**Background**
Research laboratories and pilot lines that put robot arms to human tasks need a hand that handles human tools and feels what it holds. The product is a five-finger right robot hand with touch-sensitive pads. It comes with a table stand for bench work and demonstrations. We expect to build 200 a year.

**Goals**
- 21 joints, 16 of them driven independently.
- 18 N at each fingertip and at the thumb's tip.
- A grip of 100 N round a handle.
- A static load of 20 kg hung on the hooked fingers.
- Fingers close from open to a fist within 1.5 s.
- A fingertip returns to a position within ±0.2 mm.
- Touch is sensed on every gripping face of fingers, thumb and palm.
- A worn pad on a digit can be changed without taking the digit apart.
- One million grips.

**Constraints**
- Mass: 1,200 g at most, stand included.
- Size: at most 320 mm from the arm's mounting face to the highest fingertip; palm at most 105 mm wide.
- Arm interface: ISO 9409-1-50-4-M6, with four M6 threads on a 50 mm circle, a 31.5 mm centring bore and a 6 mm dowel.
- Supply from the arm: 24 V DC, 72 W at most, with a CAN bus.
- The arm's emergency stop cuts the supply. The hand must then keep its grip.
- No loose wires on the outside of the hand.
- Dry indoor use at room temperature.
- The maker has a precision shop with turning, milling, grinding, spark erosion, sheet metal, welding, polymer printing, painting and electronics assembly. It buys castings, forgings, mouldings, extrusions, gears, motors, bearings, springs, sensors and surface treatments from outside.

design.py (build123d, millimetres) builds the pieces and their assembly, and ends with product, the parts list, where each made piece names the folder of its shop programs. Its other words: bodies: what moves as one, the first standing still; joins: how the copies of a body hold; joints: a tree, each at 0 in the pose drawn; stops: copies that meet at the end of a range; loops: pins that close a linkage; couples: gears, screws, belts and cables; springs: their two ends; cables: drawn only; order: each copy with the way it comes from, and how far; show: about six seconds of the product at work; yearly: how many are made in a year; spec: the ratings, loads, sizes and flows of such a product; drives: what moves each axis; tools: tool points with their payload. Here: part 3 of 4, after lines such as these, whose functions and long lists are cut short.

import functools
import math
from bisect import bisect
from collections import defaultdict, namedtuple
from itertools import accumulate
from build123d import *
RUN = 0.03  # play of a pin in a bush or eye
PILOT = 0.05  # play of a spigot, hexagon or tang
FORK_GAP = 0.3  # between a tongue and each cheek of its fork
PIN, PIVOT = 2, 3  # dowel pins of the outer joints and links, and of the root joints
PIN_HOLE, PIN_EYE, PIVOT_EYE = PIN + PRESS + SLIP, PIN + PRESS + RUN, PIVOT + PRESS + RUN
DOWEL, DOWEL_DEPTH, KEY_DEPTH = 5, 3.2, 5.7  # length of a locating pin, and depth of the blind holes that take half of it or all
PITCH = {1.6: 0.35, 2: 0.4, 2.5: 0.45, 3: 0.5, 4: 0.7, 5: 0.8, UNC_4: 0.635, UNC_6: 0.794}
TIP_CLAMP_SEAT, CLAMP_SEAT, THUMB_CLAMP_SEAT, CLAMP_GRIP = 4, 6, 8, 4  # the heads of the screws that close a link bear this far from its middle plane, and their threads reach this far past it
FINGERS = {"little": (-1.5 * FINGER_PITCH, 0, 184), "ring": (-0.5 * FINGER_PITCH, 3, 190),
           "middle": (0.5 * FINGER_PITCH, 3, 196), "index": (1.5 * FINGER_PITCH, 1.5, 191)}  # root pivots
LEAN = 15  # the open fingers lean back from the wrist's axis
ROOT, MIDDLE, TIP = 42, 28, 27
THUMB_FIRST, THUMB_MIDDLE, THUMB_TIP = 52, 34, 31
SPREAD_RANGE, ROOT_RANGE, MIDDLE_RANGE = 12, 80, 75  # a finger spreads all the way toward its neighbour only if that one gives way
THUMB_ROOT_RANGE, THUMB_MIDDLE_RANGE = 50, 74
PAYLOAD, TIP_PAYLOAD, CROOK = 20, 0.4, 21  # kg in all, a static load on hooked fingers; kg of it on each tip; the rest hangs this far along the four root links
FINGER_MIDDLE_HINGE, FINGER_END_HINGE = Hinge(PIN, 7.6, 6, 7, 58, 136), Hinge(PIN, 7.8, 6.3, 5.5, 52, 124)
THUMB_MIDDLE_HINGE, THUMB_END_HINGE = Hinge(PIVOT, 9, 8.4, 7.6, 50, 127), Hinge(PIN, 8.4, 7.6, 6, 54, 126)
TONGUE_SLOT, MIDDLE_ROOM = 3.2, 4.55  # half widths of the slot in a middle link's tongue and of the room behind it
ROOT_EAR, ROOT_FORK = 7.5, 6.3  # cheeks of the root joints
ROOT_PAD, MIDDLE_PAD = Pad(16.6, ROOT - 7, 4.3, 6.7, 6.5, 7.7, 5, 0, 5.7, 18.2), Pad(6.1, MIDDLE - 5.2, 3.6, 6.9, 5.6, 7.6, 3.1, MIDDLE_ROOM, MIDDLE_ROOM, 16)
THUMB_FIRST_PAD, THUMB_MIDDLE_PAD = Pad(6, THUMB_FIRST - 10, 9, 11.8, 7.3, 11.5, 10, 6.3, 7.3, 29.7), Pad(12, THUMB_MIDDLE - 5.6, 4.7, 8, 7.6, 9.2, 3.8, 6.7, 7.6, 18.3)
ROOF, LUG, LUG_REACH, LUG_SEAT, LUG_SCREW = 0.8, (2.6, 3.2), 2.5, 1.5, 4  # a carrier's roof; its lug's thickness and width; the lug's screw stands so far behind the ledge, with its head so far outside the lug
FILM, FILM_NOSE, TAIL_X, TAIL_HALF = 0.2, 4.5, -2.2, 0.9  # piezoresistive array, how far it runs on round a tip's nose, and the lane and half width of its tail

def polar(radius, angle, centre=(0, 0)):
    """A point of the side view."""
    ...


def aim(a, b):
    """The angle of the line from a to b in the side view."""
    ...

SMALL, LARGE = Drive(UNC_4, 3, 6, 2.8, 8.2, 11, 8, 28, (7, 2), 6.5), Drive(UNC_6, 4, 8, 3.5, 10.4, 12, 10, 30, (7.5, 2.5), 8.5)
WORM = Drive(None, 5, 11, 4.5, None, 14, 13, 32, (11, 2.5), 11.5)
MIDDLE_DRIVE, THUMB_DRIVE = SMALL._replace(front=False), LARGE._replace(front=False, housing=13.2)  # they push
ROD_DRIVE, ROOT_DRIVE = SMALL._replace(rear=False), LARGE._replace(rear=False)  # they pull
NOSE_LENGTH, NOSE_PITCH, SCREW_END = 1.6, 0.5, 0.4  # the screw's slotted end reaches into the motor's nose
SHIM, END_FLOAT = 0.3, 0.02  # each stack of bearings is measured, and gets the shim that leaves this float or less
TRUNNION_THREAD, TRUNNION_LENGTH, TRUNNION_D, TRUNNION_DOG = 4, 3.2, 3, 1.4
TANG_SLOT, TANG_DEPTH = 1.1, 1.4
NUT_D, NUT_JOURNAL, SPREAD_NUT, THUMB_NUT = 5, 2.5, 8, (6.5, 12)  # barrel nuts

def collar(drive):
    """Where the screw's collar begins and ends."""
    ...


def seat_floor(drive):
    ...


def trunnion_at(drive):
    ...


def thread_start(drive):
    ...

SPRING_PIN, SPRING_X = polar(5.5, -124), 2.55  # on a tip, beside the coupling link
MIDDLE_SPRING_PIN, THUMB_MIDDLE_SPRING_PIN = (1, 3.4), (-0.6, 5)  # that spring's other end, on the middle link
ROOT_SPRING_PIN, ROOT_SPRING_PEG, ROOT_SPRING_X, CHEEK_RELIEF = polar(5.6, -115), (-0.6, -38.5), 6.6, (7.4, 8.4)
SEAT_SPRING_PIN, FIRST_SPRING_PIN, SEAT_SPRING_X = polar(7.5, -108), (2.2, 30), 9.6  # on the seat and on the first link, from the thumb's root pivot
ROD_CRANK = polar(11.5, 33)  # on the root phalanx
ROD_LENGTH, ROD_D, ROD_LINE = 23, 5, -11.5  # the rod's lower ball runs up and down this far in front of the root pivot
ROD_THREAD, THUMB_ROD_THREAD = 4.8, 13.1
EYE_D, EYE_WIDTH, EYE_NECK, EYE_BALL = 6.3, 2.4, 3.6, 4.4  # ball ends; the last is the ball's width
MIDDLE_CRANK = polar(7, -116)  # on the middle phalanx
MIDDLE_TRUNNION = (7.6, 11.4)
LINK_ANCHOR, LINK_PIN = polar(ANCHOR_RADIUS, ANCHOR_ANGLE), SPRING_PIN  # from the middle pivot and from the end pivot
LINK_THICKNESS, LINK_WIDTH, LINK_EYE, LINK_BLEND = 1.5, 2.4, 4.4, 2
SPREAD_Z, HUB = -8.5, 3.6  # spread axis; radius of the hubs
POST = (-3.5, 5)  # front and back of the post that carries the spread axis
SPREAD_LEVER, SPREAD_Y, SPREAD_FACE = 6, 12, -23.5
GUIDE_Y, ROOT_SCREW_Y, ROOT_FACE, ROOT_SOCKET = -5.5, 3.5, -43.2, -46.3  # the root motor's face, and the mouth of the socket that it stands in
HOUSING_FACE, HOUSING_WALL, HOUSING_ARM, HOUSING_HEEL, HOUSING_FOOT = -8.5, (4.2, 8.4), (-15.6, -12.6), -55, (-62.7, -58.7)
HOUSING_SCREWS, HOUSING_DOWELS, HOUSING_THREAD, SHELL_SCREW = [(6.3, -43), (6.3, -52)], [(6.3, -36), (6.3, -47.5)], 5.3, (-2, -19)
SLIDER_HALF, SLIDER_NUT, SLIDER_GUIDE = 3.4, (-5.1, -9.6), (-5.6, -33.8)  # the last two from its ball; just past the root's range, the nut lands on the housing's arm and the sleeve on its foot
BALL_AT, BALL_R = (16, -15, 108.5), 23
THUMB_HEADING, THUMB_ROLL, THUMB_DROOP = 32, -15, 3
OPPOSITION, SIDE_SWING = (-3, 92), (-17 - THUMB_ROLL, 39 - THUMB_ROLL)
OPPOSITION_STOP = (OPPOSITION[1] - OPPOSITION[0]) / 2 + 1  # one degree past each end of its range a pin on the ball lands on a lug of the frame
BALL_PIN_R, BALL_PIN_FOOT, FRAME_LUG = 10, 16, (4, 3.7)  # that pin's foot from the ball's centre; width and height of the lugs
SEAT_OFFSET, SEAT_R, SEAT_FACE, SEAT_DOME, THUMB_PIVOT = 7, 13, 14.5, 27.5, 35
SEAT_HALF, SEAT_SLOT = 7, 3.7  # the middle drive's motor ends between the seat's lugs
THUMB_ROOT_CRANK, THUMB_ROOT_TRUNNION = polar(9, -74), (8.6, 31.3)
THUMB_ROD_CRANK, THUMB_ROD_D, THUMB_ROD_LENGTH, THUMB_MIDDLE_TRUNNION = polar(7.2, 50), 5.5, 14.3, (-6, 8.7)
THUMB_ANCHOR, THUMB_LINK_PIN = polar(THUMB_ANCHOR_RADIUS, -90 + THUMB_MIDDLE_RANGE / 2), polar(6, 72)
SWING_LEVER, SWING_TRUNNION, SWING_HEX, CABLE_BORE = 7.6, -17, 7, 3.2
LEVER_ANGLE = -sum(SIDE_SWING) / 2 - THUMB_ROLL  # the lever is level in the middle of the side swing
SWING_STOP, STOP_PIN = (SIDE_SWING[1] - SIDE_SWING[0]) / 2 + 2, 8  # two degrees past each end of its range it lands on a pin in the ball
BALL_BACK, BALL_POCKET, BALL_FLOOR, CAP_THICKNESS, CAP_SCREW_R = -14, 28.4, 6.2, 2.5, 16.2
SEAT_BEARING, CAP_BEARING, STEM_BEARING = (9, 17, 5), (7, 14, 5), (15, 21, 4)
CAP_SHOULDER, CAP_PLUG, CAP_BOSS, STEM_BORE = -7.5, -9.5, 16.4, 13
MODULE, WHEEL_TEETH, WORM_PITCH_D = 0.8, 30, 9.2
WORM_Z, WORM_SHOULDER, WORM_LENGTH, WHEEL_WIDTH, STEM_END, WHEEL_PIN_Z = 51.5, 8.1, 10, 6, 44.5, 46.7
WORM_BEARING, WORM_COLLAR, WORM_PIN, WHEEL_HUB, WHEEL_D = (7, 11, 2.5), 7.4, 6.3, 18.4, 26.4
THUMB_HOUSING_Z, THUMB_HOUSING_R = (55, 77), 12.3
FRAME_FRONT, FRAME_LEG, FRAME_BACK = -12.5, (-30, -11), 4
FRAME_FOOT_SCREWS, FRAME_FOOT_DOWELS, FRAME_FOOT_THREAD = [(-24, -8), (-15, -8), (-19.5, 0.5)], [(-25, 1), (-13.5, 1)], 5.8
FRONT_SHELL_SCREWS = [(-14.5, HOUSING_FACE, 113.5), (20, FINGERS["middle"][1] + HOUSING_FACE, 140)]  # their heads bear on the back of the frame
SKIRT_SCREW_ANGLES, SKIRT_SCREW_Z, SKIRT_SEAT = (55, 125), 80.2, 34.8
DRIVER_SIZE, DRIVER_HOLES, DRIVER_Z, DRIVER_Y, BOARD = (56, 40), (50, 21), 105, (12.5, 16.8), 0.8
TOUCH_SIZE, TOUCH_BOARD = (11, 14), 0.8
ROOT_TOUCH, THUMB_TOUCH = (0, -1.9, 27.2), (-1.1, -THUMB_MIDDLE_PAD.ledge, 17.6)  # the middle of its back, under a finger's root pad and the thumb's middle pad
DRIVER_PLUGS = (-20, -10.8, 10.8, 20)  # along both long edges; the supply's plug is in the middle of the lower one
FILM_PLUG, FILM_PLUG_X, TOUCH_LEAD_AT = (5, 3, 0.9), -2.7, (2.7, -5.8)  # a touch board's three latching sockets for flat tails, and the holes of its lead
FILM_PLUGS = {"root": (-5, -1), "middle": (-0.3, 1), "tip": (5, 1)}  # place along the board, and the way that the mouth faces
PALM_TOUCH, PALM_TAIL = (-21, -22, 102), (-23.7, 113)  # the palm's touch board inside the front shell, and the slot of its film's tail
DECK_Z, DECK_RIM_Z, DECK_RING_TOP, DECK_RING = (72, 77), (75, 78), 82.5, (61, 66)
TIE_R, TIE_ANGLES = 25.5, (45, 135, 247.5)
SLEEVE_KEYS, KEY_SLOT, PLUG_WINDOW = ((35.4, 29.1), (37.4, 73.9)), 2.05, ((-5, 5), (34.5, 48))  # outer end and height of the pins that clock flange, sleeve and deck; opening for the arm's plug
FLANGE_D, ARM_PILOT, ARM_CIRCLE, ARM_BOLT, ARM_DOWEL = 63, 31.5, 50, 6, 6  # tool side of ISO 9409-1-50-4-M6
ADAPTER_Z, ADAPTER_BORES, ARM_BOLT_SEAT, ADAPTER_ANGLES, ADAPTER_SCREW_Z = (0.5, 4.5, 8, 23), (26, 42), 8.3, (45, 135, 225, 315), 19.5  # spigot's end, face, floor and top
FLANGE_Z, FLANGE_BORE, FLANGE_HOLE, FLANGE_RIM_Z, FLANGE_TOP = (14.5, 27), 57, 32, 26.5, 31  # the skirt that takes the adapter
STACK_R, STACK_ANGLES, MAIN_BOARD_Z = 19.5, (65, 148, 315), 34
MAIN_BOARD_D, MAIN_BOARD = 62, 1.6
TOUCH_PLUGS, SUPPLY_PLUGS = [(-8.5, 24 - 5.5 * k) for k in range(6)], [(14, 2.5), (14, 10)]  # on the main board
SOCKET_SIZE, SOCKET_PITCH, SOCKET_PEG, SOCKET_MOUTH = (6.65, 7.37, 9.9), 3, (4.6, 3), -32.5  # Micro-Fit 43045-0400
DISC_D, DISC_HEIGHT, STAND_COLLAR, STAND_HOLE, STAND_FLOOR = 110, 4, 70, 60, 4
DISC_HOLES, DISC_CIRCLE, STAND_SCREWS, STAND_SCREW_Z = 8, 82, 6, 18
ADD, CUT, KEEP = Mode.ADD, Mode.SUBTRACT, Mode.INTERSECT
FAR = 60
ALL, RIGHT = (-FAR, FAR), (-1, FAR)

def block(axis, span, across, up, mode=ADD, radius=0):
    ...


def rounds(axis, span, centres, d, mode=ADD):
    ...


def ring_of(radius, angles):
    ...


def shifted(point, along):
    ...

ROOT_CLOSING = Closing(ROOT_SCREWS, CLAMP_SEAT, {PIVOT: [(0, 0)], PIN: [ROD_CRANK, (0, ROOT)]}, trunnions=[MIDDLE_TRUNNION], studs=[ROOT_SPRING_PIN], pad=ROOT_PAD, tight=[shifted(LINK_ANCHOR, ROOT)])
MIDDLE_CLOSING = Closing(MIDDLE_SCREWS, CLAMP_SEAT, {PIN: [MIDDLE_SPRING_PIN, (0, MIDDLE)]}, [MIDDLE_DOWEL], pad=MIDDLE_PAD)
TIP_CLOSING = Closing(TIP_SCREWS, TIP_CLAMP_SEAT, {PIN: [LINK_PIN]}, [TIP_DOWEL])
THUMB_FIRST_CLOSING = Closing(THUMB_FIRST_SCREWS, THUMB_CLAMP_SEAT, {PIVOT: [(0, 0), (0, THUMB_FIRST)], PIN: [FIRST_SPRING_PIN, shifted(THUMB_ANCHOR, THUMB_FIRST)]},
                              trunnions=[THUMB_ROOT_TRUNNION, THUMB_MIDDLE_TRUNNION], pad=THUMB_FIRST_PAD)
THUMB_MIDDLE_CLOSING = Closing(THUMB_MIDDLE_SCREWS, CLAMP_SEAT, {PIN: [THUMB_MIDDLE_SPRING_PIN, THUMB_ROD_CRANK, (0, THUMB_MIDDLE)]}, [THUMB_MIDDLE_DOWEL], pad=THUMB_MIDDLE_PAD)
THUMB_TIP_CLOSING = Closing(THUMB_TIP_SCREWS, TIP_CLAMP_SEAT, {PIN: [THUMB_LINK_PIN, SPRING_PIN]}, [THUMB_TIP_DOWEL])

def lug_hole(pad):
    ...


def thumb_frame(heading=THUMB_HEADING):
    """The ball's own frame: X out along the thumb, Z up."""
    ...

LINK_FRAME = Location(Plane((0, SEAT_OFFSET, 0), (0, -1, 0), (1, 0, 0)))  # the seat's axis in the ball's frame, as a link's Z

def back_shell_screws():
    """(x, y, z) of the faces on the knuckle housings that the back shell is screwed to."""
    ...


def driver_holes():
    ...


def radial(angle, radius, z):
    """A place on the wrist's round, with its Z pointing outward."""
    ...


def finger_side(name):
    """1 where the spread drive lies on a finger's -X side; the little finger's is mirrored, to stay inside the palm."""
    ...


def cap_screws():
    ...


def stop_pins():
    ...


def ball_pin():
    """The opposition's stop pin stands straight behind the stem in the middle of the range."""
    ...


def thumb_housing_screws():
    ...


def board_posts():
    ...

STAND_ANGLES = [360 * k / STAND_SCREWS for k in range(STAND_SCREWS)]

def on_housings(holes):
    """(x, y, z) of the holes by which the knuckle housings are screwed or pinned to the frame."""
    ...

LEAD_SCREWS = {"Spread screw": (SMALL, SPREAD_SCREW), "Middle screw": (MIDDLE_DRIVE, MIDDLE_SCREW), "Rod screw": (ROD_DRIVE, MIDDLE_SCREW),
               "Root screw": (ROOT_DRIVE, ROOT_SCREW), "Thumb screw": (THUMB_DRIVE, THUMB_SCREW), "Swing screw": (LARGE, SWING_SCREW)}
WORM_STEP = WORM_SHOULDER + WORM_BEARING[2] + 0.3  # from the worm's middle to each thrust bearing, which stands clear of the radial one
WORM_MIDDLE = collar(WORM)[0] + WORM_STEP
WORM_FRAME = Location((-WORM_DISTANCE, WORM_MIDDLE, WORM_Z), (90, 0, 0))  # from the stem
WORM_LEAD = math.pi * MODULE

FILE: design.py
def make_gearmotor_shaft():
    with BuildPart() as part:
        rounds("z", (-1.7, SCREW_END + TANG_DEPTH - 0.1), [(0, 0)], 2)
        for side in (-1, 1):
            block("z", (SCREW_END - 0.05, FAR), (side * (TANG_SLOT - PILOT) / 2, side * FAR), ALL, CUT)
    return part.part


def make_rod_end():
    """The eye lies across X, and its shank points along +Z."""
    with BuildPart() as part:
        rounds("x", (-EYE_WIDTH / 2, EYE_WIDTH / 2), [(0, 0)], EYE_D)
        block("x", (-EYE_WIDTH / 2, EYE_WIDTH / 2), (-1.6, 1.6), (2, EYE_NECK))
        rounds("z", (EYE_NECK, EYE_NECK + 4), [(0, 0)], 2)
        Sphere((EYE_BALL + 0.5 + RUN) / 2, rotation=(0, 90, 0), mode=CUT)
    return part.part


def make_rod_end_ball():
    with BuildPart() as part:
        Sphere((EYE_BALL + 0.5) / 2, rotation=(0, 90, 0))
        block("x", (-EYE_BALL / 2, EYE_BALL / 2), ALL, ALL, KEEP)
        rounds("x", ALL, [(0, 0)], PIN_HOLE, CUT)
    return part.part

# Layout: where each copy sits, what moves with it, what holds it, and when it goes in
# Screws in metal, motor noses, rod ends and the thin nut go in with medium thread locker; the joins list it only at motor noses and trunnion screws
# Lead screws, nuts, guides, worm, open bearings and bushes are greased with a PTFE grease as they go in
PLACES, BODIES = defaultdict(list), defaultdict(list, palm=[])
JOINS, JOINTS, STOPS, LOOPS, COUPLES, DRIVES, ORDER, TOOLS, SPRINGS = [], [], [], [], [], [], [], [], []
MOTORS, MIDDLE_FRAMES, TOUCH_FRAMES = {}, {}, {}
X, Y, Z = Vector(1, 0, 0), Vector(0, 1, 0), Vector(0, 0, 1)
WORLD = Location()
ALONG_X, ALONG_Y = Rot(0, 90, 0), Rot(-90, 0, 0)
FLIP = Rot(180, 0, 0)


def put(piece, place, body="palm"):
    PLACES[piece].append(place)
    BODIES[body].append(name := f"{piece}-{len(PLACES[piece])}")
    return name


def side_at(point, x=0):
    return Pos(x, *point)


def spot(frame, point=(0, 0, 0)):
    return [round(v, 4) for v in (frame * Pos(*point)).position]


def way(frame, direction):
    return [round(v, 6) for v in (frame * Pos(direction)).position - frame.position]


def step(copies, frame=None, direction=None, travel=30):
    copies = [copies] if isinstance(copies, str) else list(copies)
    return {"put": copies} if frame is None else {"put": copies, "from": way(frame, direction), "travel": travel}


def group(name, *steps):
    ORDER.append({"group": name, "steps": list(steps)})
    return "@" + name


def joint(name, on, moves, frame, axis=X, kind="hinge", limits=None):
    JOINTS.append({"name": name, "type": kind, "on": on, "moves": moves, "at": spot(frame), "axis": way(frame, axis), **({"range": list(limits)} if limits else {})})


def loop(first, second, frame, axis=X, **more):
    LOOPS.append({"between": [first, second], "at": spot(frame), "axis": way(frame, axis), **more})


def pin(d, length, frame, body, holder, start=None):
    """A dowel along the frame's X, pressed into its holder."""
    name = put(f"Pin {d}x{length}", frame * Pos(-length / 2 if start is None else start, 0, 0) * ALONG_X, body)
    JOINS.append([name, holder, "press"])
    return name


def spring(piece, frame, x, first, second):
    """An extension spring between two pins, each given by its body and its place in the frame's side view."""
    (body, start), (other, end) = first, second
    name = put(piece, frame * side_at(start, x) * Rot(aim(start, end), 0, 0), body)
    SPRINGS.append({"copy": name, "from": [body, spot(frame, (x, *start))], "to": [other, spot(frame, (x, *end))]})
    return name


def bush(size, frame, at, body, holder):
    """A bush along the frame's X, its flange on the face at x = at."""
    name = put("Small bush" if size == PIN else "Large bush", frame * Pos(at, 0, 0) * Rot(0, math.copysign(90, at), 0), body)
    JOINS.append([name, holder, "press"])
    return name


def bearing(size, place, inner_body, outer_body):
    name = "x".join(f"{v:g}" for v in size)
    return [put(f"Bearing {name} inner", place, inner_body), put(f"Bearing {name} outer", place, outer_body)]


def thrust_size(drive):
    return f"{drive.journal}x{drive.bearing}x{drive.height}"


def thrust_bearing(drive, face, rotor, carrier):
    """It lies on that face of a collar or hub, toward the face's +Z."""
    return [put(f"Thrust {thrust_size(drive)} {washer}", face, body) for washer, body in (("shaft washer", rotor), ("housing washer", carrier))]


def shim(drive, frame, carrier):
    return put(f"Shim {drive.journal}x{drive.bearing}", frame * Pos(0, 0, NOSE_LENGTH if drive.front else seat_floor(drive) - SHIM + END_FLOAT), carrier)


def motor_unit(name, drive, motor, frame, carrier, housing, spin=0):
    rotor = f"{name} spindle"
    case, shaft = put(motor, frame, carrier), put(f"{motor} shaft", frame * Rot(0, 0, spin), rotor)
    JOINS.append([case, housing, "glue"])
    joint(rotor, carrier, rotor, frame, Z)
    MOTORS[name] = drive, frame, carrier
    return [case, shaft]


def spindle(name, drive, piece, frame, carrier, housing, motor=None):
    """A lead screw with its thrust bearings, shim and gearmotor, whose face is the frame. Gives the steps that put them into their housing."""
    rotor, size, (low, high) = f"{name} spindle", "Small" if drive.motor == SMALL.motor else "Large", collar(drive)
    screw, nose = put(piece, frame, rotor), put(f"{size} nose bush", frame * Pos(0, 0, seat_floor(drive)), carrier)
    JOINS.append([nose, housing, "press"])
    faces = [frame * Pos(0, 0, high)] * drive.front + [frame * Pos(0, 0, low) * FLIP] * drive.rear
    stack = group(rotor, step(screw), *(step(thrust_bearing(drive, face, rotor, carrier), face, Z) for face in faces), step(shim(drive, frame, carrier), frame, -Z if drive.front else Z))
    unit = motor_unit(name, drive, motor or f"{size} gearmotor", frame, carrier, housing)
    # The screw is turned into its nut, and the motor's nose into the housing until its face seats; the steps say only their straight way
    return screw, unit, [step(nose, frame, -Z, 45), step(stack, frame, -Z, 70), step(unit, frame, -Z, 45)]


def screw_couple(name, drive, screw, nut):
    COUPLES.append({"follows": f"{name} spindle", "drive": f"{name} nut", "ratio": -360 / PITCH[drive.thread], "between": [screw, nut]})


def driven(name, motor, peak, speed):
    """A third of its peak torque is what a motor gives for good; screws and worm hold the rest without current.
    The gears pass 73 %, and the screws 30 % (friction 0.17). At its current limit, and running free at 12 V:
    small: 1.5 mN m at the rotor, 64:1, 70 mN m and 690 rpm, 205 N; with the thumb's 100:1, 109 mN m and 440 rpm, 320 N
    large: 4.2 mN m at the rotor, 50:1, 153 mN m and 820 rpm, 360 N; the thumb's two are limited to 1.3 A, 310 N
    worm: 5.7 mN m at the rotor, 50:1, 210 mN m and 400 rpm; the worm passes 33 %"""
    DRIVES.append({"joint": name, "by": motor, "rated": round(peak / 3, 2), "peak": peak, "speed": speed})


def swinging_drive(name, drive, piece, link, on, trunnion, crank, nut_piece, pushed, motor=None):
    """A screw drive on trunnions in the link, whose nut is pinned to the body that it pushes."""
    carrier, frame = f"{name} drive", link * side_at(trunnion) * Rot(aim(trunnion, crank), 0, 0)
    face, at_nut = frame * Pos(0, 0, -trunnion_at(drive)), frame * Pos(0, 0, math.dist(trunnion, crank))
    housing = put({LARGE: "Large", THUMB_DRIVE: "Thumb"}.get(drive, "Small") + " drive housing", face, carrier)
    nut = put(nut_piece, at_nut if nut_piece == "Thumb rod" else at_nut * ALONG_X, f"{name} nut")
    joint(f"{name} trunnion", on, carrier, frame)
    screw, motor, steps = spindle(name, drive, piece, face, carrier, housing, motor)
    joint(f"{name} nut", carrier, f"{name} nut", at_nut, Z, "slide")
    loop(f"{name} nut", pushed, at_nut)
    screw_couple(name, drive, screw, nut)
    return namedtuple("Fitted", "group frame nut motor")(group(carrier, step(housing), *steps), frame, nut, motor)


def halves(piece, frame, body, closing):
    left, right = put(f"{piece} left", frame, body), put(f"{piece} right", frame, body)
    return left, right, [put(f"Screw M1.6x{closing.seat + CLAMP_GRIP}", frame * side_at(at, closing.seat) * ALONG_X, body) for at in closing.screws]


def pins(frame, body, left, *sized):
    """The steps that press pins into a link's left half: (diameter, length, place in the side view)."""
    return [step(pin(d, length, frame * side_at(at), body, left), frame, X, 35) for d, length, at in sized]


def skin(piece, frame, body):
    """The spare part: a pad of 40 Shore A rubber and its film, bonded cold to their carrier. The pad's flanks take the shear and seal the film in; nothing is bonded to the link."""
    holder, film, cover = (put(f"{piece} {layer}", frame, body) for layer in ("carrier", "film", "pad"))
    JOINS.extend([[film, holder, "glue"], [cover, holder, "glue"], [cover, film, "glue"]])
    return group(f"{body} skin", step(holder), step(film, frame, -Y, 15), step(cover, frame, -Y, 15))


def padded(piece, frame, body, pad):
    """The steps that put a link's pad on, once its tail is plugged in."""
    return [step(skin(piece, frame, body), frame, -Y, 15), step(put(f"Screw M1.6x{LUG_SCREW}", frame * side_at(lug_hole(pad), pad.lug + LUG_SEAT) * ALONG_X, body), frame, X)]


def touch_board(digit, frame, at, body, left):
    """Its sockets face the pad that covers it."""
    TOUCH_FRAMES[digit] = body, frame * Pos(*at) * Rot(90, 0, 0)
    JOINS.append([board := put("Touch board", TOUCH_FRAMES[digit][1], body), left, "glue"])
    return step(board, frame, X)


def bushed(name, half, hinge, side, frame, body):
    return group(f"{name} {'left' if side < 0 else 'right'}", step(half), step(bush(hinge.pin, frame, side * hinge.half, body, half), frame, X * side, 10))


def outer_links(digit, frame, near_body, pieces, length, hinges, closings, anchor, link_pin, spring_pin, pin_lengths, limit, between=(), board=None):
    """The middle link and the tip of a digit, with the crossed link that couples them and the spring that draws both open. frame: the middle pivot."""
    middle, tip, coupler, end = f"{digit} middle link", f"{digit} tip", f"{digit} coupler", frame * Pos(0, 0, length)
    MIDDLE_FRAMES[digit] = frame
    joint(f"{digit} middle", near_body, middle, frame, limits=(0, limit))
    joint(f"{digit} end", middle, tip, end)
    joint(f"{digit} anchor", near_body, coupler, frame * side_at(anchor))
    loop(coupler, tip, end * side_at(link_pin))
    link = put(pieces[2], frame * side_at(anchor, LINK_THICKNESS / 2) * Rot(aim(anchor, shifted(link_pin, length)), 0, 0) * Rot(0, -90, 0), coupler)
    pull = spring(pieces[3], frame, SPRING_X, (middle, spring_pin), (tip, shifted(SPRING_PIN, length)))
    left, right, screws = halves(pieces[1], end, tip, closings[1])
    built = group(tip, step(bushed(tip, left, hinges[1], -1, end, tip)), *pins(end, tip, left, (PIN, DOWEL, closings[1].dowels[0])), step(bushed(tip, right, hinges[1], 1, end, tip), end, X),
                  step(link, end, -Z, 15), step(pull, end, -Z, 15), *pins(end, tip, left, *((PIN, pin_lengths[1], at) for at in closings[1].pins[PIN])),
                  step(skin(pieces[1], end, tip), end, (Z - Y).normalized(), 20), step(screws, end, X))
    left, right, screws = halves(pieces[0], frame, middle, closings[0])
    # The pins stand in the left half first. The tip slides onto its pivot, the spring's near loop is drawn over its pin in the open, and then the right half goes on
    steps = [step(bushed(middle, left, hinges[0], -1, frame, middle)), *([touch_board(digit, frame, board, middle, left)] if board else []),
             *pins(frame, middle, left, (PIN, DOWEL, closings[0].dowels[0]), (PIN, pin_lengths[2], spring_pin), (PIN, pin_lengths[0], (0, length))), *(step(c, frame, X) for c in between),
             step(built, frame, X), step(bushed(middle, right, hinges[0], 1, frame, middle), frame, X), step(screws, frame, X), *padded(pieces[0], frame, middle, closings[0].pad)]
    return steps, left


def trunnions(drive, frame, body, left, right):
    """Two screws, each turned in from its side until its shoulder touches the drive's housing, and eased. Thread locker keeps them so."""
    screws = {side: put("Trunnion screw", frame * Pos(side * (drive.housing / 2 + PILOT), 0, 0) * Rot(0, -90 * side, 0), body) for side in (-1, 1)}
    JOINS.extend([[screws[-1], left, "glue"], [screws[1], right, "glue"]])
    return [step(screw, frame, X * side) for side, screw in screws.items()]


ROOT_SPRING_HOOK = polar(math.hypot(*ROOT_SPRING_PIN), aim((0, 0), ROOT_SPRING_PIN) - LEAN)


def finger(name):
    side, knuckle = finger_side(name), Location(FINGERS[name])
    root = knuckle * Rot(-LEAN, 0, 0)
    middle = root * Pos(0, 0, ROOT)
    cross, link, prefix = f"{name} cross block", f"{name} root link", "Little " if side < 0 else ""
    spread_axis = knuckle * Pos(0, sum(POST) / 2, SPREAD_Z) * Rot(0, 0, 90)
    joint(f"{name} spread", "palm", cross, spread_axis, limits=(-SPREAD_RANGE, SPREAD_RANGE))
    joint(f"{name} root", cross, link, root, limits=(0, ROOT_RANGE))

    # The finger itself
    drive = swinging_drive(f"{name} middle", MIDDLE_DRIVE, "Middle screw", root, link, MIDDLE_TRUNNION, shifted(MIDDLE_CRANK, ROOT), "Middle nut", f"{name} middle link")
    steps, _ = outer_links(name, middle, link, ("Middle", "Tip", "Finger link", "Tip spring"), MIDDLE, (FINGER_MIDDLE_HINGE, FINGER_END_HINGE), (MIDDLE_CLOSING, TIP_CLOSING),
                           LINK_ANCHOR, LINK_PIN, MIDDLE_SPRING_PIN, (18, 12, 12), MIDDLE_RANGE, [drive.nut])
    outer = group(f"{name} outer links", *steps)
    driven(f"{name} middle", drive.motor, 1.2, 64)  # on its lever with the finger open, 6.1; it falls to 5 in a fist, where the tip's own lever is shorter too
    left, right, closing = halves("Root", root, link, ROOT_CLOSING)
    anchor = pin(PIN, 18, middle * side_at(LINK_ANCHOR), link, left)  # it takes 134 N from the coupling link and stops the joint, so it is tight in both ears
    JOINS.append([anchor, right, "press"])
    digit = group(f"{name} digit", step(left), touch_board(name, root, ROOT_TOUCH, link, left), step(drive.group, root, X), step(right, root, X), step(outer, drive.frame, Z),
                  *pins(middle, link, left, (PIN, 18, (0, 0))), step(anchor, root, X, 35), step(closing, root, X), *trunnions(MIDDLE_DRIVE, drive.frame, link, left, right),
                  *padded("Root", root, link, ROOT_PAD))

    # The brass rod with its ball ends, and the slider that pulls it
    crank = polar(math.hypot(*ROD_CRANK), aim((0, 0), ROD_CRANK) - LEAN)
    low = (ROD_LINE, crank[1] - math.sqrt(ROD_LENGTH ** 2 - (crank[0] - ROD_LINE) ** 2))
    at_slider, slide, rod_body = knuckle * side_at(low), f"{name} root nut", f"{name} rod"
    at_rod = at_slider * Rot(aim(low, crank), 0, 0)
    at_crank = at_rod * Pos(0, 0, ROD_LENGTH)
    slider, rod = put("Nut slider", at_slider, slide), put("Push rod", at_rod, rod_body)
    lower = [put("Rod end", at_rod, rod_body), put("Rod end ball", at_rod, slide)]
    upper = [put("Rod end", at_crank * FLIP, rod_body), put("Rod end ball", at_crank, link)]
    joint(slide, "palm", slide, at_slider, Z, "slide")
    joint(rod_body, slide, rod_body, at_rod, Z, "ball")
    loop(rod_body, link, at_crank, type="ball")
    rod_group = group(rod_body, step(rod), step(lower, at_rod, -Z, 10), step(upper, at_rod, Z, 10))
    slider_group = group(slide, step(slider), step(rod_group, at_rod, Z, 10), step(pin(PIN, 8, at_slider, slide, slider), at_slider, X))

    # The knuckle: housing, cross block and both drives
    housing = put(f"{prefix}knuckle housing".capitalize(), knuckle)
    block_copy = put(f"{prefix}cross block".capitalize(), knuckle, cross)
    at_spread, at_root = knuckle * Pos(-side * SPREAD_LEVER, SPREAD_Y, SPREAD_FACE), knuckle * Pos(0, ROOT_SCREW_Y, ROOT_FACE)
    at_nut = at_spread * Pos(0, 0, SPREAD_Z - SPREAD_FACE)
    nut = put("Spread nut", at_nut * Rot(0, 0, 90) * ALONG_X, f"{name} spread nut")
    joint(f"{name} spread nut", "palm", f"{name} spread nut", at_nut, Z, "slide")
    loop(cross, f"{name} spread nut", at_nut, Y, type="slot", along=[1, 0, 0])
    spread_screw, spread_motor, spread_steps = spindle(f"{name} spread", SMALL, "Spread screw", at_spread, "palm", housing)
    root_screw, root_motor, root_steps = spindle(f"{name} root", ROOT_DRIVE, "Root screw", at_root, "palm", housing)
    screw_couple(f"{name} spread", SMALL, spread_screw, nut)
    screw_couple(f"{name} root", LARGE, root_screw, slider)
    driven(f"{name} spread", spread_motor, 0.9, 60)
    driven(f"{name} root", root_motor, 2.2, 62)  # the guide leaves 300 N, on its shortest lever, 7.6
    pull = spring("Root spring", knuckle, side * ROOT_SPRING_X, ("palm", ROOT_SPRING_PEG), (link, ROOT_SPRING_HOOK))  # beside the spread axis, so that it loads both drives
    cross_group = group(cross, step(block_copy), *(step(bush(PIVOT, knuckle, s * (ROOT_FORK - FORK_GAP), cross, block_copy), knuckle, X * s, 10) for s in (-1, 1)), step(nut, knuckle, Y, 15))
    TOOLS.append({"on": f"Tip pad-{len(PLACES['Tip pad'])}", "at": spot(middle, (0, -3, MIDDLE + TIP - 9)), "payload_kg": TIP_PAYLOAD})
    TOOLS.append({"on": f"Root pad-{len(PLACES['Root pad'])}", "at": spot(root, (0, -ROOT_PAD.land, CROOK)), "payload_kg": (PAYLOAD - 5 * TIP_PAYLOAD) / len(FINGERS)})
    return group(f"{name} finger", step(housing), *(step(bush(PIVOT, spread_axis, s * (POST[1] - POST[0]) / 2, "palm", housing), knuckle, Y * s, 20) for s in (-1, 1)),
                 step(cross_group, knuckle, Z), step(pin(PIVOT, 14, spread_axis, cross, block_copy, -6.75), knuckle, Y), step(slider_group, knuckle, -Y),
                 step(pin(PIVOT, 50, knuckle * Pos(0, GUIDE_Y, HOUSING_ARM[1] - 0.1) * ALONG_X, "palm", housing, 0), knuckle, -Z, 55), *root_steps, *spread_steps,
                 step(pull, knuckle, X * side), step(digit, root, Z), *pins(root, link, left, (PIVOT, 18, (0, 0)), (PIN, 16, ROD_CRANK)),
                 step(pin(PIN, DOWEL, root * side_at(ROOT_SPRING_PIN, side * (CHEEK_RELIEF[0] - 0.5)), link, right if side > 0 else left), root, X * side))


BALL = thumb_frame()
SEAT = BALL * LINK_FRAME * Rot(0, 0, THUMB_ROLL)
THUMB = SEAT * Pos(0, 0, THUMB_PIVOT) * Rot(-THUMB_DROOP, 0, 0)
STEM = Pos(*BALL_AT[:2], 0)


def thumb():
    middle, link = THUMB * Pos(0, 0, THUMB_FIRST), "thumb first link"
    joint("thumb opposition", "palm", "thumb ball", BALL, -Z, limits=OPPOSITION)
    joint("thumb side swing", "thumb ball", "thumb seat", SEAT, Z, limits=SIDE_SWING)
    joint("thumb root", "thumb seat", link, THUMB, limits=(0, THUMB_ROOT_RANGE))

    # The three links
    root_drive = swinging_drive("thumb root", THUMB_DRIVE, "Thumb screw", THUMB, link, THUMB_ROOT_TRUNNION, THUMB_ROOT_CRANK, "Thumb nut", "thumb seat")
    rod_drive = swinging_drive("thumb middle", ROD_DRIVE, "Rod screw", THUMB, link, THUMB_MIDDLE_TRUNNION, shifted(THUMB_ROD_CRANK, THUMB_FIRST), "Thumb rod", "thumb middle link",
                               "Thumb gearmotor")
    driven("thumb root", root_drive.motor, 2.3, 45)  # on its shortest lever, 7.5
    driven("thumb middle", rod_drive.motor, 1.6, 38)  # on its shortest lever, 5.5
    steps, middle_left = outer_links("thumb", middle, link, ("Thumb middle", "Thumb tip", "Thumb link", "Thumb spring"), THUMB_MIDDLE, (THUMB_MIDDLE_HINGE, THUMB_END_HINGE),
                                       (THUMB_MIDDLE_CLOSING, THUMB_TIP_CLOSING), THUMB_ANCHOR, THUMB_LINK_PIN, THUMB_MIDDLE_SPRING_PIN, (22, 14, 16), THUMB_MIDDLE_RANGE, board=THUMB_TOUCH)
    outer = group("thumb outer links", *steps, step(rod_drive.nut, rod_drive.frame, -Z), step(pin(PIN, 16, middle * side_at(THUMB_ROD_CRANK), "thumb middle link", middle_left), middle, X),
                  step(rod_drive.group, rod_drive.frame, -Z))
    TOOLS.append({"on": "Thumb tip pad-1", "at": spot(middle, (0, -5, THUMB_MIDDLE + THUMB_TIP - 11)), "payload_kg": TIP_PAYLOAD})
    seat = put("Thumb seat", SEAT, "thumb seat")
    seat_group = group("thumb seat", step(seat), *(step(bush(PIVOT, THUMB, s * SEAT_HALF, "thumb seat", seat), THUMB, X * s, 15) for s in (-1, 1)), step(root_drive.nut, THUMB, X),
                       step(root_drive.group, root_drive.frame, -Z), step(pin(PIN, 8, THUMB * side_at(SEAT_SPRING_PIN), "thumb seat", seat, SEAT_SLOT), THUMB, X))
    pull = spring("Seat spring", THUMB, SEAT_SPRING_X, ("thumb seat", SEAT_SPRING_PIN), (link, FIRST_SPRING_PIN))
    left, right, closing = halves("Thumb first", THUMB, link, THUMB_FIRST_CLOSING)
    # The seat goes in from the heel, with its lugs astride the middle drive's motor. The spring is hooked over both its pins before the right half goes on
    digit = group("thumb digit", step(left), step(outer, THUMB, X), step(seat_group, THUMB, -Z, 70),
                  *pins(THUMB, link, left, (PIVOT, 26, (0, 0)), (PIVOT, 26, (0, THUMB_FIRST)), (PIN, 24, shifted(THUMB_ANCHOR, THUMB_FIRST)), (PIN, 28, FIRST_SPRING_PIN)),
                  step(pull, THUMB, X), step(right, THUMB, X), step(closing, THUMB, X), *trunnions(THUMB_DRIVE, root_drive.frame, link, left, right),
                  *trunnions(ROD_DRIVE, rod_drive.frame, link, left, right), *padded("Thumb first", THUMB, link, THUMB_FIRST_PAD))

    # The ball, with the side swing's lever and drive
    ball, cap, axis = put("Thumb ball", BALL, "thumb ball"), put("Ball cap", BALL, "thumb ball"), BALL * LINK_FRAME
    lever = put("Swing lever", SEAT * Rot(0, 0, LEVER_ANGLE), "thumb seat")
    JOINS.append([lever, seat, "glue"])  # retaining compound fills the hexagon's play, and the thin nut clamps the lever
    reach, rise = ring_of(SWING_LEVER, [-THUMB_ROLL - LEVER_ANGLE])[0]
    swing = swinging_drive("thumb side swing", LARGE, "Swing screw", BALL, "thumb ball", (0, SWING_TRUNNION), (SEAT_OFFSET - reach, rise), "Thumb nut", "thumb seat")
    driven("thumb side swing", swing.motor, 1.7, 60)  # on its shortest lever, 6.5
    front = bearing(SEAT_BEARING, axis * Pos(0, 0, SEAT_FACE - 0.5 - SEAT_BEARING[2]), "thumb seat", "thumb ball")
    back = bearing(CAP_BEARING, axis * Pos(0, 0, CAP_SHOULDER - CAP_BEARING[2]), "thumb seat", "thumb ball")
    nut = put("Thin nut", axis * Pos(0, 0, CAP_SHOULDER - CAP_BEARING[2]) * FLIP, "thumb seat")
    screws = [put("Screw M2x6", BALL * side_at(at, BALL_BACK - CAP_THICKNESS) * Rot(0, -90, 0), "thumb ball") for at in cap_screws()]
    washer = put("Seat shim", axis * Pos(0, 0, CAP_SHOULDER), "thumb seat")  # chosen so that the two bearings, back to back, have no float
    stops = [pin(PIVOT, STOP_PIN, BALL * side_at(at, BALL_FLOOR + 0.3), "thumb ball", ball) for at in stop_pins()]
    STOPS.extend({"joint": "thumb side swing", "at": sum(SIDE_SWING) / 2 + way * SWING_STOP, "between": [lever, stop]} for way, stop in zip((1, -1), stops))
    ball_stop = pin(PIVOT, STOP_PIN, BALL * Pos(*ball_pin(), BALL_PIN_FOOT + STOP_PIN) * ALONG_X, "thumb ball", ball, 0)
    STOPS.extend({"joint": "thumb opposition", "at": sum(OPPOSITION) / 2 + way * OPPOSITION_STOP, "between": [ball_stop, "Palm frame-1"]} for way in (1, -1))
    lever_group = group("swing lever", step(lever), step(swing.nut, BALL, X))
    return group("thumb", step(ball), step(ball_stop, BALL, Z, 15), step(stops, BALL, -X), step(front, BALL, X), step(lever_group, BALL, -X), step(swing.group, swing.frame, -Z, 75),
                 *trunnions(LARGE, swing.frame, "thumb ball", ball, ball),
                 step(digit, BALL, X, 45), step(washer, BALL, -X, 15), step(cap, BALL, -X), step(screws, BALL, -X, 15), step(back, BALL, -X, 15), step(nut, BALL, -X, 15)), ball


def worm_drive(wheel, housing):
    """The steps that go before the wheel, and those that follow it: its throat lets the worm in only endwise, turning."""
    name, frame, spin = "thumb opposition", STEM * WORM_FRAME, THUMB_HEADING * WHEEL_TEETH + 180
    rotor, middle, turned_to = f"{name} spindle", frame * Pos(0, 0, WORM_MIDDLE), frame * Rot(0, 0, spin)
    shaft, worm = put("Worm shaft", turned_to, rotor), put("Worm", turned_to, rotor)
    (far_thrust, far), (near_thrust, near) = ((thrust_bearing(WORM, end * Pos(0, 0, WORM_STEP), rotor, "palm"), bearing(WORM_BEARING, end * Pos(0, 0, WORM_SHOULDER), rotor, "palm"))
                                              for end in (middle, middle * FLIP))
    JOINS.extend([copy, worm, "glue"] for copy in (far[0], near[0]))
    pinned = group(rotor, step(shaft), step(worm, frame, Z, 40), step(pin(PIN, 7, turned_to * Pos(0, 0, WORM_MIDDLE + WORM_PIN), rotor, shaft), turned_to, X, 15))
    unit = motor_unit(name, WORM, "Worm gearmotor", frame, "palm", housing, spin)
    COUPLES.append({"follows": rotor, "drive": name, "ratio": WHEEL_TEETH, "between": [worm, wheel]})
    driven(name, unit, 2.1, 80)  # 175 N on the wheel's teeth: 107 MPa at their roots, and about 320 MPa along their lines of contact
    return ([step(copies, frame, -Z, 45) for copies in (far_thrust, far)],
            [{**step(pinned, frame, -Z, 40), "lead": WORM_LEAD, "at": spot(frame)}, *(step(copies, frame, -Z, 45) for copies in (near, near_thrust, shim(WORM, frame, "palm"), unit))])


def palm():
    thumb_group, ball = thumb()
    deck, housing, frame = put("Wrist deck", WORLD), put("Thumb housing", STEM), put("Palm frame", WORLD)

    # The opposition drive under the deck
    at_wheel = STEM * Location((0, 0, WORM_Z), (0, 0, -THUMB_HEADING))
    wheel = put("Worm wheel", at_wheel, "thumb ball")
    before, after = worm_drive(wheel, housing)
    lower, upper = (bearing(STEM_BEARING, STEM * Pos(0, 0, z), "thumb ball", "palm") for z in (THUMB_HOUSING_Z[0], THUMB_HOUSING_Z[1] - STEM_BEARING[2]))
    JOINS.extend([inner, ball, "glue"] for inner, _ in (lower, upper))
    JOINS.append([spacer := put("Stem spacer", STEM), housing, "glue"])
    base = group("thumb housing", step(housing), step(spacer, WORLD, Z), step(lower, WORLD, -Z), step(upper, WORLD, Z))
    steps = [step(deck), step(base, WORLD, -Z), step([put("Screw M2.5x10", Pos(*at, DECK_Z[1])) for at in thumb_housing_screws()], WORLD, Z), step(thumb_group, WORLD, Z, 70),
             *before, step(wheel, WORLD, -Z, 15), step(pin(PIN, 18, at_wheel * Pos(0, 0, WHEEL_PIN_Z - WORM_Z), "thumb ball", wheel), at_wheel, X), *after]

    # Frame and fingers
    steps += [step([pin(PIN, 8, Pos(*at, DECK_Z[1] + DOWEL / 2) * ALONG_X, "palm", deck, 0) for at in FRAME_FOOT_DOWELS], WORLD, Z, 10),
              step(group("frame", step(frame), step([pin(PIN, DOWEL, Pos(*at) * Rot(0, 0, 90), "palm", frame) for at in on_housings(HOUSING_DOWELS)], WORLD, Y)), WORLD, Z, 90),
              step([put("Screw M3x10", Pos(*at, DECK_Z[0]) * FLIP) for at in FRAME_FOOT_SCREWS], WORLD, -Z, 40)]
    steps += [step([put("Board post", Pos(*at, 0)) for at in board_posts()], WORLD, Z, 90), step([put("Screw M2.5x10", Pos(*at, DECK_Z[0]) * FLIP) for at in board_posts()], WORLD, -Z, 40)]
    screws = [put("Screw M2.5x8" if y < -7.5 else "Screw M2.5x10", Pos(x, FRAME_FRONT, z) * Rot(90, 0, 0)) for x, y, z in on_housings(HOUSING_SCREWS)]
    for k, name in enumerate(FINGERS):
        steps += [step(finger(name), WORLD, Y, 60), step(screws[2 * k:2 * k + 2], WORLD, -Y, 20)]

    # Shells: the front one is the carrier of the palm's pad, which is bonded on cold, and of its touch board, and is screwed on from behind. The driver boards stand on two posts
    # with their plugs toward the open back: the front one is plugged up, then the rear one, and then the back shell goes on
    back, front, facing = put("Back shell", WORLD), put("Front shell", WORLD), Rot(0, 0, 180) * Rot(90, 0, 0)
    first, second = (put("Driver board", Pos(0, y, DRIVER_Z) * facing) for y in DRIVER_Y)
    spacers = [put("Driver spacer", Pos(x, DRIVER_Y[0] + BOARD, z) * facing) for x, z in driver_holes()]
    board_screws = [put("Screw M2x10", Pos(x, DRIVER_Y[1] + BOARD, z) * facing) for x, z in driver_holes()]
    guards = [put("Rod guard", Location(at)) for at in FINGERS.values()]
    film, pad, board = put("Palm film", WORLD), put("Palm pad", WORLD), put("Touch board", Pos(*PALM_TOUCH) * ALONG_Y)
    JOINS.extend([[pad, film, "glue"], *([copy, front, "glue"] for copy in (*guards, film, pad, board))])
    front_group = group("front shell", step(front), step(guards, WORLD, -Y), step(film, WORLD, -Y), step(pad, WORLD, -Y), step(board, WORLD, Y))
    steps += [step(front_group, WORLD, -Y, 60), step([put("Front screw", Pos(*at) * ALONG_Y) for at in FRONT_SHELL_SCREWS], WORLD, Y, 45),
              *(step(copies, WORLD, Y, 40) for copies in (first, spacers, second, board_screws)),
              step(back, WORLD, Y, 60), step([put("Screw M2x6", Pos(x, y + 2, z) * ALONG_Y) for x, y, z in back_shell_screws()], WORLD, Y),
              *(step(put("Screw M2x5", at := radial(angle, SKIRT_SEAT, SKIRT_SCREW_Z)), at, Z) for angle in SKIRT_SCREW_ANGLES)]

    # Wrist: the sleeve is clamped between deck and flange, and keyed to both. The leads' loops let the main board be plugged up below the sleeve
    flange, stack, board = put("Wrist flange", WORLD), ring_of(STACK_R, STACK_ANGLES), put("Main board", Pos(0, 0, MAIN_BOARD_Z))
    socket = put("Arm socket", Location(Plane((SOCKET_MOUTH + SOCKET_SIZE[2], 0, MAIN_BOARD_Z + MAIN_BOARD + SOCKET_SIZE[1] / 2), Y, -X)))
    JOINS.append([socket, board, "solder"])
    flange_key, deck_key = (step(pin(PIN, DOWEL, Pos(-end, 0, z), "palm", holder, 0), WORLD, -X, 10) for (end, z), holder in zip(SLEEVE_KEYS, (flange, deck)))
    flange_group = group("flange", step(flange), flange_key, *(step(copies, WORLD, Z) for copies in (
        [put("Low spacer", Pos(*at, FLANGE_TOP)) for at in stack], group("main board", step(board), step(socket, WORLD, Z)),
        [put("Screw M2.5x8", Pos(*at, MAIN_BOARD_Z + MAIN_BOARD)) for at in stack])))
    steps += [deck_key, step(put("Wrist sleeve", WORLD), WORLD, -Z, 50), step(flange_group, WORLD, -Z),
              step([put("Screw M3x50", Pos(*at, FLANGE_Z[1]) * FLIP) for at in ring_of(TIE_R, TIE_ANGLES)], WORLD, -Z, 65), step(put("Arm adapter", WORLD), WORLD, -Z),
              *(step(put("Adapter screw", at := radial(angle, FLANGE_D / 2 - 0.2, ADAPTER_SCREW_Z)), at, Z, 15) for angle in ADAPTER_ANGLES),
              step(put("Display stand", WORLD), WORLD, -Z), *(step(put("Stand screw", at := radial(angle, STAND_COLLAR / 2 - 0.2, STAND_SCREW_Z)), at, Z, 15) for angle in STAND_ANGLES)]
    ORDER.extend(steps)


palm()

# Rails. The arm gives 24 V, 3 A at most, and CAN to the four-pole socket behind the sleeve's window; its emergency stop cuts that 24 V, and the screws and the worm then hold the grip.
#   24 V 3 A: main board (3 A fuse, series transistor against reversal, clamp against surges)
#   12 V 5 A: step-down converter of the main board -> a 3 A fuse and a supply lead for each driver board, with its serial line
#   3.3 V 0.3 A: step-down converter of the main board, for its controller and the six touch boards (0.03 A each, behind a resettable fuse and a channel of an I2C switch each)
#   3.3 V 0.13 A: step-down converter of each driver board, for its controller and eight encoders. Each of the three loses under 0.2 W, and a diode and a capacitor carry it through a dip
# Motors (12 V; limited to 0.6 A small, 1.5 A large, 1 A worm): each has one DRV8848 bridge (2 A peak) and one five-core lead (two for the motor; 3.3 V, ground and signal for the encoder). There are no brakes.
# The controller reads each shunt, sets the bridges' limits, and switches a motor off after 0.3 s at its limit. All sixteen close together (0.1 A each) and grip together at their rated third (5 A in all
# in the windings, under 2 A from the rail); for peak force each board tightens two at a time, and the screws keep what they have reached.
# An encoder is absolute within one turn. The controller counts the turns and stores them when the 12 V falls; a lost count is found again at low current on the joint's stop.
#   front driver board: upper plugs, the four middle joints; lower plugs, the four root joints
#   rear driver board: upper plugs, the four spread joints; lower plugs, the thumb's opposition and middle (their shared limit is 0.6 A while the middle runs), root and side swing
# Touch: the sixteen films end in flat tails, 1.8 wide, which latch into sockets on six touch boards; each of those has a four-core lead (3.3 V, ground, I2C) to the main board.
# Only tails cross a finger's middle joint: they lie flat beside the coupling link, between the pivot and the way of the anchor pin.
# A digit's leads are bonded where they leave their motor or board, and slide through the links into loops in the palm. The keyed plugs are housed after threading, and aren't drawn
CABLES = []
# Leads are twisted PTFE cores without a jacket: AWG 32 (0.4) for signals, AWG 30 (0.5) for small motors, AWG 28 (0.6) for large ones, AWG 24 (1.0) for supplies
MOTOR_LEAD, LARGE_LEAD, TOUCH_LEAD, SUPPLY_LEAD, TAIL = (1.2, "black rubber"), (1.4, "black rubber"), (1, "grey rubber"), (2.5, "red rubber"), (0.2, "#b8741a plastic")


def on(body, frame, *points, side=1):
    return [(body, (frame * Pos(side * x, y, z)).position) for x, y, z in points]


def fixed(*points):
    return on("palm", WORLD, *points)


def cable(kind, *stretches):
    bodies, points = zip(*(point for stretch in stretches for point in stretch))
    steps = [b - a for a, b in zip(points, points[1:])]
    headings = [(a / a.dot(a) + b / b.dot(b)).normalized() for a, b in zip(steps[:1] + steps, steps + steps[-1:])]  # along the arc through each three points
    CABLES.append({"d": kind[0], "finish": kind[1], "through": [[body, [round(v, 2) for v in at], [round(v, 3) for v in heading]] for body, at, heading in zip(bodies, points, headings)]})


def motor_tail(name, x=0, y=0):
    drive, frame, body = MOTORS[name]
    return on(body, frame, (x, y, -drive.length))


def driver_plug(board, x, edge):
    """The last stretch into a plug on the upper (edge 1) or lower (-1) edge of the front (0) or rear (1) driver board."""
    y, z = DRIVER_Y[board] + BOARD + 1, DRIVER_Z + edge * DRIVER_SIZE[1] / 2
    return fixed((x, y, z + edge), (x, y, z))


def main_plug(at, height):
    return fixed((*at, MAIN_BOARD_Z + MAIN_BOARD + height + 2), (*at, MAIN_BOARD_Z + MAIN_BOARD + height))


def film_plug(digit, film):
    """The last stretch of a tail into its socket."""
    y, facing = FILM_PLUGS[film]
    return on(*TOUCH_FRAMES[digit], *((FILM_PLUG_X, y + facing * (FILM_PLUG[1] / 2 + out), TOUCH_BOARD + 0.35) for out in (0.6, 0)))


def touch_lead(digit, side):
    """Where a touch board's lead leaves its holes, on the back (-1) or the face (1)."""
    return on(*TOUCH_FRAMES[digit], (*TOUCH_LEAD_AT, TOUCH_BOARD / 2 + side * (TOUCH_BOARD / 2 + 0.15)))


def off_carrier(pad):
    """A tail from its film round the carrier's near end."""
    return (TAIL_X, -pad.land - 0.1, pad.start + 1.1), (TAIL_X, 0.5 - pad.land, pad.start + 0.4)


def slack(y):
    """A bow behind the knuckle housing, which gives a lead the 10 mm that it takes when the finger bends."""
    return (7.2, y, -16), (6.9, y + 0.4, -23.5), (2, y + 3.7, -27.5), (-0.6, y + 5.5, -31.5), (2, y + 3.9, -35.5), (6.9, y + 1.6, -39.5)


def wrist_loop(k):
    """A touch lead's loop in the sleeve, 25 mm longer than its straight way, and its plug."""
    y = TOUCH_PLUGS[k][1]
    return fixed((-15, 10.5 - k, 66), (-25, 8 - 2 * k, 63), (-29, 7 - 2 * k, 56), (-24, 0.4 * y, 50), (-13, 0.8 * y, 47)) + main_plug(TOUCH_PLUGS[k], 4.3)


def finger_cables(k, name):
    side, x, plug = finger_side(name), FINGERS[name][0], DRIVER_PLUGS[k]
    knuckle, middle = Location(FINGERS[name]), MIDDLE_FRAMES[name]
    in_palm, in_root, in_middle, in_tip = (functools.partial(on, body, frame) for body, frame in (
        ("palm", knuckle), (f"{name} root link", middle * Pos(0, 0, -ROOT)), (f"{name} middle link", middle), (f"{name} tip", middle * Pos(0, 0, MIDDLE))))
    beside, lane = x + 7.6 * side, -7.5 + 1.5 * k  # on the finger's side away from its spread drive; down the front of the driver boards
    tail = motor_tail(f"{name} spread")
    (tail_x, _, tail_z), top = tail[0][1], DRIVER_Z + DRIVER_SIZE[1] / 2
    under = min(134, tail_z - 3.5)  # the little finger's leads cross under its spread motor
    cable(MOTOR_LEAD, tail, fixed((tail_x + 0.2 * (plug - tail_x), 13 + FINGERS[name][1], tail_z - 2.5), ((tail_x + plug) / 2, 18, (tail_z + top) / 2 - 0.5)), driver_plug(1, plug, 1))
    cable(LARGE_LEAD, motor_tail(f"{name} root"), fixed((x, 11.4 if name == "middle" else 5, BALL_AT[2]), (plug, 5.8, 92), (plug, 5.7, 84), (plug, 10, 79.7)), driver_plug(0, plug, -1))
    cable(MOTOR_LEAD, motor_tail(f"{name} middle", 2.6 * side, -1.2), in_palm((4.8, 8, -3.6), (7.2, 9.5, -9), *slack(9.8), (6.8, 11.5, -45), side=side),
          fixed(((beside + plug) / 2, 13, under)), driver_plug(0, plug, 1))
    cable(TOUCH_LEAD, touch_lead(name, -1), in_root((2.2, 0.2, 19.5)), in_root((2.4, 0.8, 15.5), (3.6, 0.8, 10), (4.6, 2.6, 6), (4.9, 7.6, 2.2), side=side), in_palm((4.2, 7.9, -1.8), (5.6, 7.6, -8), *slack(8.5), (7, 10.4, -47), side=side),
          fixed((0.6 * beside + 0.4 * lane, 11.8, under - 1), (0.88 * lane + 0.12 * beside, 12.3, 127), (lane, 11.3, 121), (lane, 11.2, 108), (lane, 11.2, 80), (lane, 11.5, 74)), wrist_loop(k))
    cable(TAIL, in_root(*off_carrier(ROOT_PAD), (TAIL_X, -3.5, 16.9), (TAIL_X, 0, 17), (TAIL_X, 1.2, 18), (-2.4, 0, 19), (-2.6, -2.2, 19.2)), film_plug(name, "root"))
    cable(TAIL, in_middle(*off_carrier(MIDDLE_PAD), (TAIL_X, -3.4, 6.3), (TAIL_X, -1.7, 4.9), (TAIL_X, -1.7, 2.6)),
          in_root((TAIL_X, -2.7, 39), (TAIL_X, -3.8, 35), (FILM_PLUG_X, -3.95, 31.4)), film_plug(name, "middle"))
    cable(TAIL, in_tip((TAIL_X, -4.8, 8.5), (TAIL_X, -4.7, 6.2), (TAIL_X, -2.4, 0)), in_middle((TAIL_X, -3.6, 21), (TAIL_X, -1.2, 13), (TAIL_X, -0.9, 4.9), (TAIL_X, -1.2, 2.4)),
          in_root((TAIL_X, -2.1, 39), (TAIL_X, -2.9, 36)), film_plug(name, "tip"))


def thumb_cables():
    middle = MIDDLE_FRAMES["thumb"]
    in_first, in_middle, in_tip = (functools.partial(on, body, frame) for body, frame in (("thumb first link", THUMB), ("thumb middle link", middle), ("thumb tip", middle * Pos(0, 0, THUMB_MIDDLE))))

    def through_seat(x, y, lane):
        """Along the side swing's axis, out of the ball's back, and round a loop over the deck, which gives the 25 mm that the thumb takes as it swings across."""
        service = on("palm", Pos(lane, 0, 1.2 * lane), (-1.5, 3.5, 96), (-5, -2, 90.5), (-5.5, -9, 87.5), (-1.2, -14, 85), (3, -9, 83.4), (2.5, 0, 83.2))
        return on("thumb seat", SEAT, (x, y, SEAT_DOME - 2), (x, y, 6), (x, y, -14), (x, y, -16.8)) + on("thumb ball", BALL, (-21, SEAT_OFFSET - x, y - 2.8)) + service

    left, inner_left, inner_right, right = DRIVER_PLUGS
    cable(MOTOR_LEAD, motor_tail("thumb middle", -0.6, 2.8), through_seat(-0.7, -0.4, -1), fixed((-2, 7.5, 80.2), (inner_left + 2.5, 12.5, 77.5), (inner_left, 17.3, 79.5)),
          driver_plug(1, inner_left, -1))
    cable(LARGE_LEAD, on("thumb root drive", MOTORS["thumb root"][1], (2.7, 2.7, 1 - LARGE.length)), in_first((4.8, 3.6, 41.5), (5, 2.8, 37.5), (4.6, 0.3, 30), (3.6, 0.8, 20), (0, 1.2, 7), (-0.6, 2.5, 0)), through_seat(0, 0.8, 1),
          fixed((6, 7, 81), (inner_right - 1.5, 12, 77.5), (inner_right, 17.3, 79.5)), driver_plug(1, inner_right, -1))
    cable(LARGE_LEAD, motor_tail("thumb side swing", 0, 2), on("thumb ball", BALL, (0, 3.5, STEM_END - BALL_AT[2])), fixed((21, -8.5, 40), (25, -2, 44), (22, 7, 56), (11.8, 18, 72), (15.8, 18.5, 79.5)), driver_plug(1, right, -1))
    cable(LARGE_LEAD, on("palm", MOTORS["thumb opposition"][1], (0, WORM.cap[0] / 2, 1 - WORM.length)), fixed((-1.5, 32.8, 60), (-5, 28.5, 65.5), (-11, 20, 72), (-15.8, 19, 79.5)), driver_plug(1, left, -1))
    cable(TOUCH_LEAD, touch_lead("thumb", -1), in_middle((2.6, -3, 9.5), (3.4, -2.45, 5), (3.5, -2.5, 0)),
          in_first((3.6, -2.2, 43), (4.4, -3, 37.5), (5.4, -1.4, 31), (5, -1, 22), (3.6, -0.4, 10), (1.6, 1.6, 3.6), (1, 2.3, 0)),
          through_seat(0.8, -0.4, 0), fixed((1.5, 7.5, 81), (-1, 11, 74), (-6, 11, 68.5)), wrist_loop(4))
    lane = TAIL_HALF + 0.15 - MIDDLE_ROOM
    cable(TAIL, in_first(*off_carrier(THUMB_FIRST_PAD), (TAIL_X, -10.8, 7.2), (-3.2, -10.7, 11), (-4.4, -10.6, 26), (-4.4, -9.6, 31), (-4, -4, 38), (lane, -2.2, 44)),
          in_middle((lane, -2.3, 0), (lane, -2.4, 5), (lane, -3.6, 7.6), (-3.7, -5.5, 9.2)), film_plug("thumb", "root"))
    cable(TAIL, in_middle(*off_carrier(THUMB_MIDDLE_PAD), (-2.4, -7, 13.2), (-3.8, -7.05, 18), (-3.8, -7.05, 20), (-3.8, -6.45, 20.7)), film_plug("thumb", "middle"))
    cable(TAIL, in_tip((TAIL_X, -5.8, 8.5), (TAIL_X, -4.4, 6), (TAIL_X, -2.6, 2)), in_middle((TAIL_X, -1.8, 30.5), (TAIL_X, -3, 27.4), (-3, -5.4, 25.9)), film_plug("thumb", "tip"))


def palm_cables():
    (x, _, z), (tail_x, tail_z) = PALM_TOUCH, PALM_TAIL
    TOUCH_FRAMES["palm"] = "palm", Pos(*PALM_TOUCH) * ALONG_Y
    cable(TAIL, fixed((tail_x, -27.6, tail_z), (tail_x, -22.5, tail_z - 0.4), (tail_x, -20.6, tail_z - 2)), film_plug("palm", "root"))
    cable(TOUCH_LEAD, touch_lead("palm", 1), fixed((x + 3, -18, z + 4), (x + 3, -17.2, z - 3), (x + 2.5, -19, 91), (-14, -21, 86), (-9.3, -15, 84), (-9, -4, 83), (-9, 8, 81), (-9, 11, 74)), wrist_loop(5))
    for board, (x, y) in enumerate(SUPPLY_PLUGS):
        bow = (x + 6, y - 2, 50), (x + 14, y - 2, 56), (x + 9, 0.5 * y + 6, 63), (x - 4, 0.5 * y + 11, 66), (1.5, DRIVER_Y[board] + 1.8, 74)
        cable(SUPPLY_LEAD, main_plug((x, y), 7)[::-1], fixed(*bow), driver_plug(board, 0, -1))


for number, digit in enumerate(FINGERS):
    finger_cables(number, digit)
thumb_cables()
palm_cables()


def copies(piece, shape):
    return [place * shape for place in PLACES[piece]]


MADE = {
    ("aluminium 7075-T6", "aluminium"): ["Root left", "Root right", "Middle left", "Middle right", "Tip left", "Tip right", "Thumb first left", "Thumb first right",
        "Thumb middle left", "Thumb middle right", "Thumb tip left", "Thumb tip right", "Thumb ball", "Thumb seat", "Ball cap", "Swing lever", "Cross block",
        "Little cross block", "Knuckle housing", "Little knuckle housing", "Small drive housing", "Thumb drive housing", "Large drive housing", "Thumb housing", "Palm frame", "Wrist deck"],
    ("aluminium 6061-T6", "aluminium"): ["Wrist sleeve", "Wrist flange", "Arm adapter", "Board post", "Rod guard", "Stem spacer",
        "Root carrier", "Middle carrier", "Tip carrier", "Thumb first carrier", "Thumb middle carrier", "Thumb tip carrier"],
    ("rubber NBR", "#2e2e32 rubber"): ["Root pad", "Middle pad", "Tip pad", "Thumb first pad", "Thumb middle pad", "Thumb tip pad", "Palm pad"],
    ("PA12", "#55645c paint"): ["Front shell", "Back shell"],
    ("acetal (POM)", "white plastic"): ["Display stand"],
    ("phosphor bronze", "bronze"): ["Small bush", "Large bush", "Small nose bush", "Large nose bush", "Middle nut", "Spread nut", "Thumb nut", "Nut slider"],
    ("brass C360", "brass"): ["Push rod", "Thumb rod"],
    ("stainless steel 303", "stainless steel"): [*LEAD_SCREWS, "Worm shaft", "Trunnion screw"],
    ("stainless steel 304", "stainless steel"): ["Finger link", "Thumb link"],
    ("FR4", "green plastic"): ["Touch board", "Driver board", "Main board"],
}


def thread(male, d, start, end, pitch=None):
    return {"male": male, "d": d, "pitch": pitch or PITCH[d], "from": list(start), "to": list(end)}


def along_z(male, d, low, high, at=(0, 0), pitch=None):
    return thread(male, d, (*at, low), (*at, high), pitch)


def cross_thread(drive, d):
    return [thread(False, drive.thread, (-d / 2, 0, 0), (d / 2, 0, 0))]


THREADS = {
    **{name: [along_z(True, drive.thread, thread_start(drive), length)] for name, (drive, length) in LEAD_SCREWS.items()},
    "Trunnion screw": [along_z(True, TRUNNION_THREAD, -TRUNNION_LENGTH, 0)],
    "Middle nut": cross_thread(SMALL, NUT_D), "Spread nut": cross_thread(SMALL, NUT_D), "Thumb nut": cross_thread(LARGE, THUMB_NUT[0]),
    "Nut slider": [along_z(False, LARGE.thread, *SLIDER_NUT, (0, ROOT_SCREW_Y - ROD_LINE))],
    "Thumb rod": [along_z(False, SMALL.thread, -THUMB_ROD_LENGTH, THUMB_ROD_THREAD - THUMB_ROD_LENGTH)],
}


def gearmotor(name, drive, words, grams):
    return {name: {"bought": words, "finish": "stainless steel", "material": "steel", "grams": grams, "threads": [along_z(True, drive.nose, 0, NOSE_LENGTH, pitch=NOSE_PITCH)]},
            f"{name} shaft": {"bought": words, "finish": "steel", "material": "steel"}}


def extension_spring(spring, length):
    wire, mean, coiled = spring.wire, spring.outside - spring.wire, (spring.coils + 1) * spring.wire
    rate, free = 81500 * wire ** 4 / (8 * mean ** 3 * spring.coils), coiled + sum(spring.hooks)
    return {"bought": f"extension spring {wire} x {spring.outside} with two open loops, free length {free:.1f}, {rate:.2f} N/mm, {spring.tension + rate * (length - free):.1f} N as fitted",
            "finish": "steel", "material": "spring steel", "grams": round(7.85e-3 * math.pi * wire ** 2 / 4 * (math.pi * mean * (spring.coils + 2) + sum(spring.hooks)), 1)}
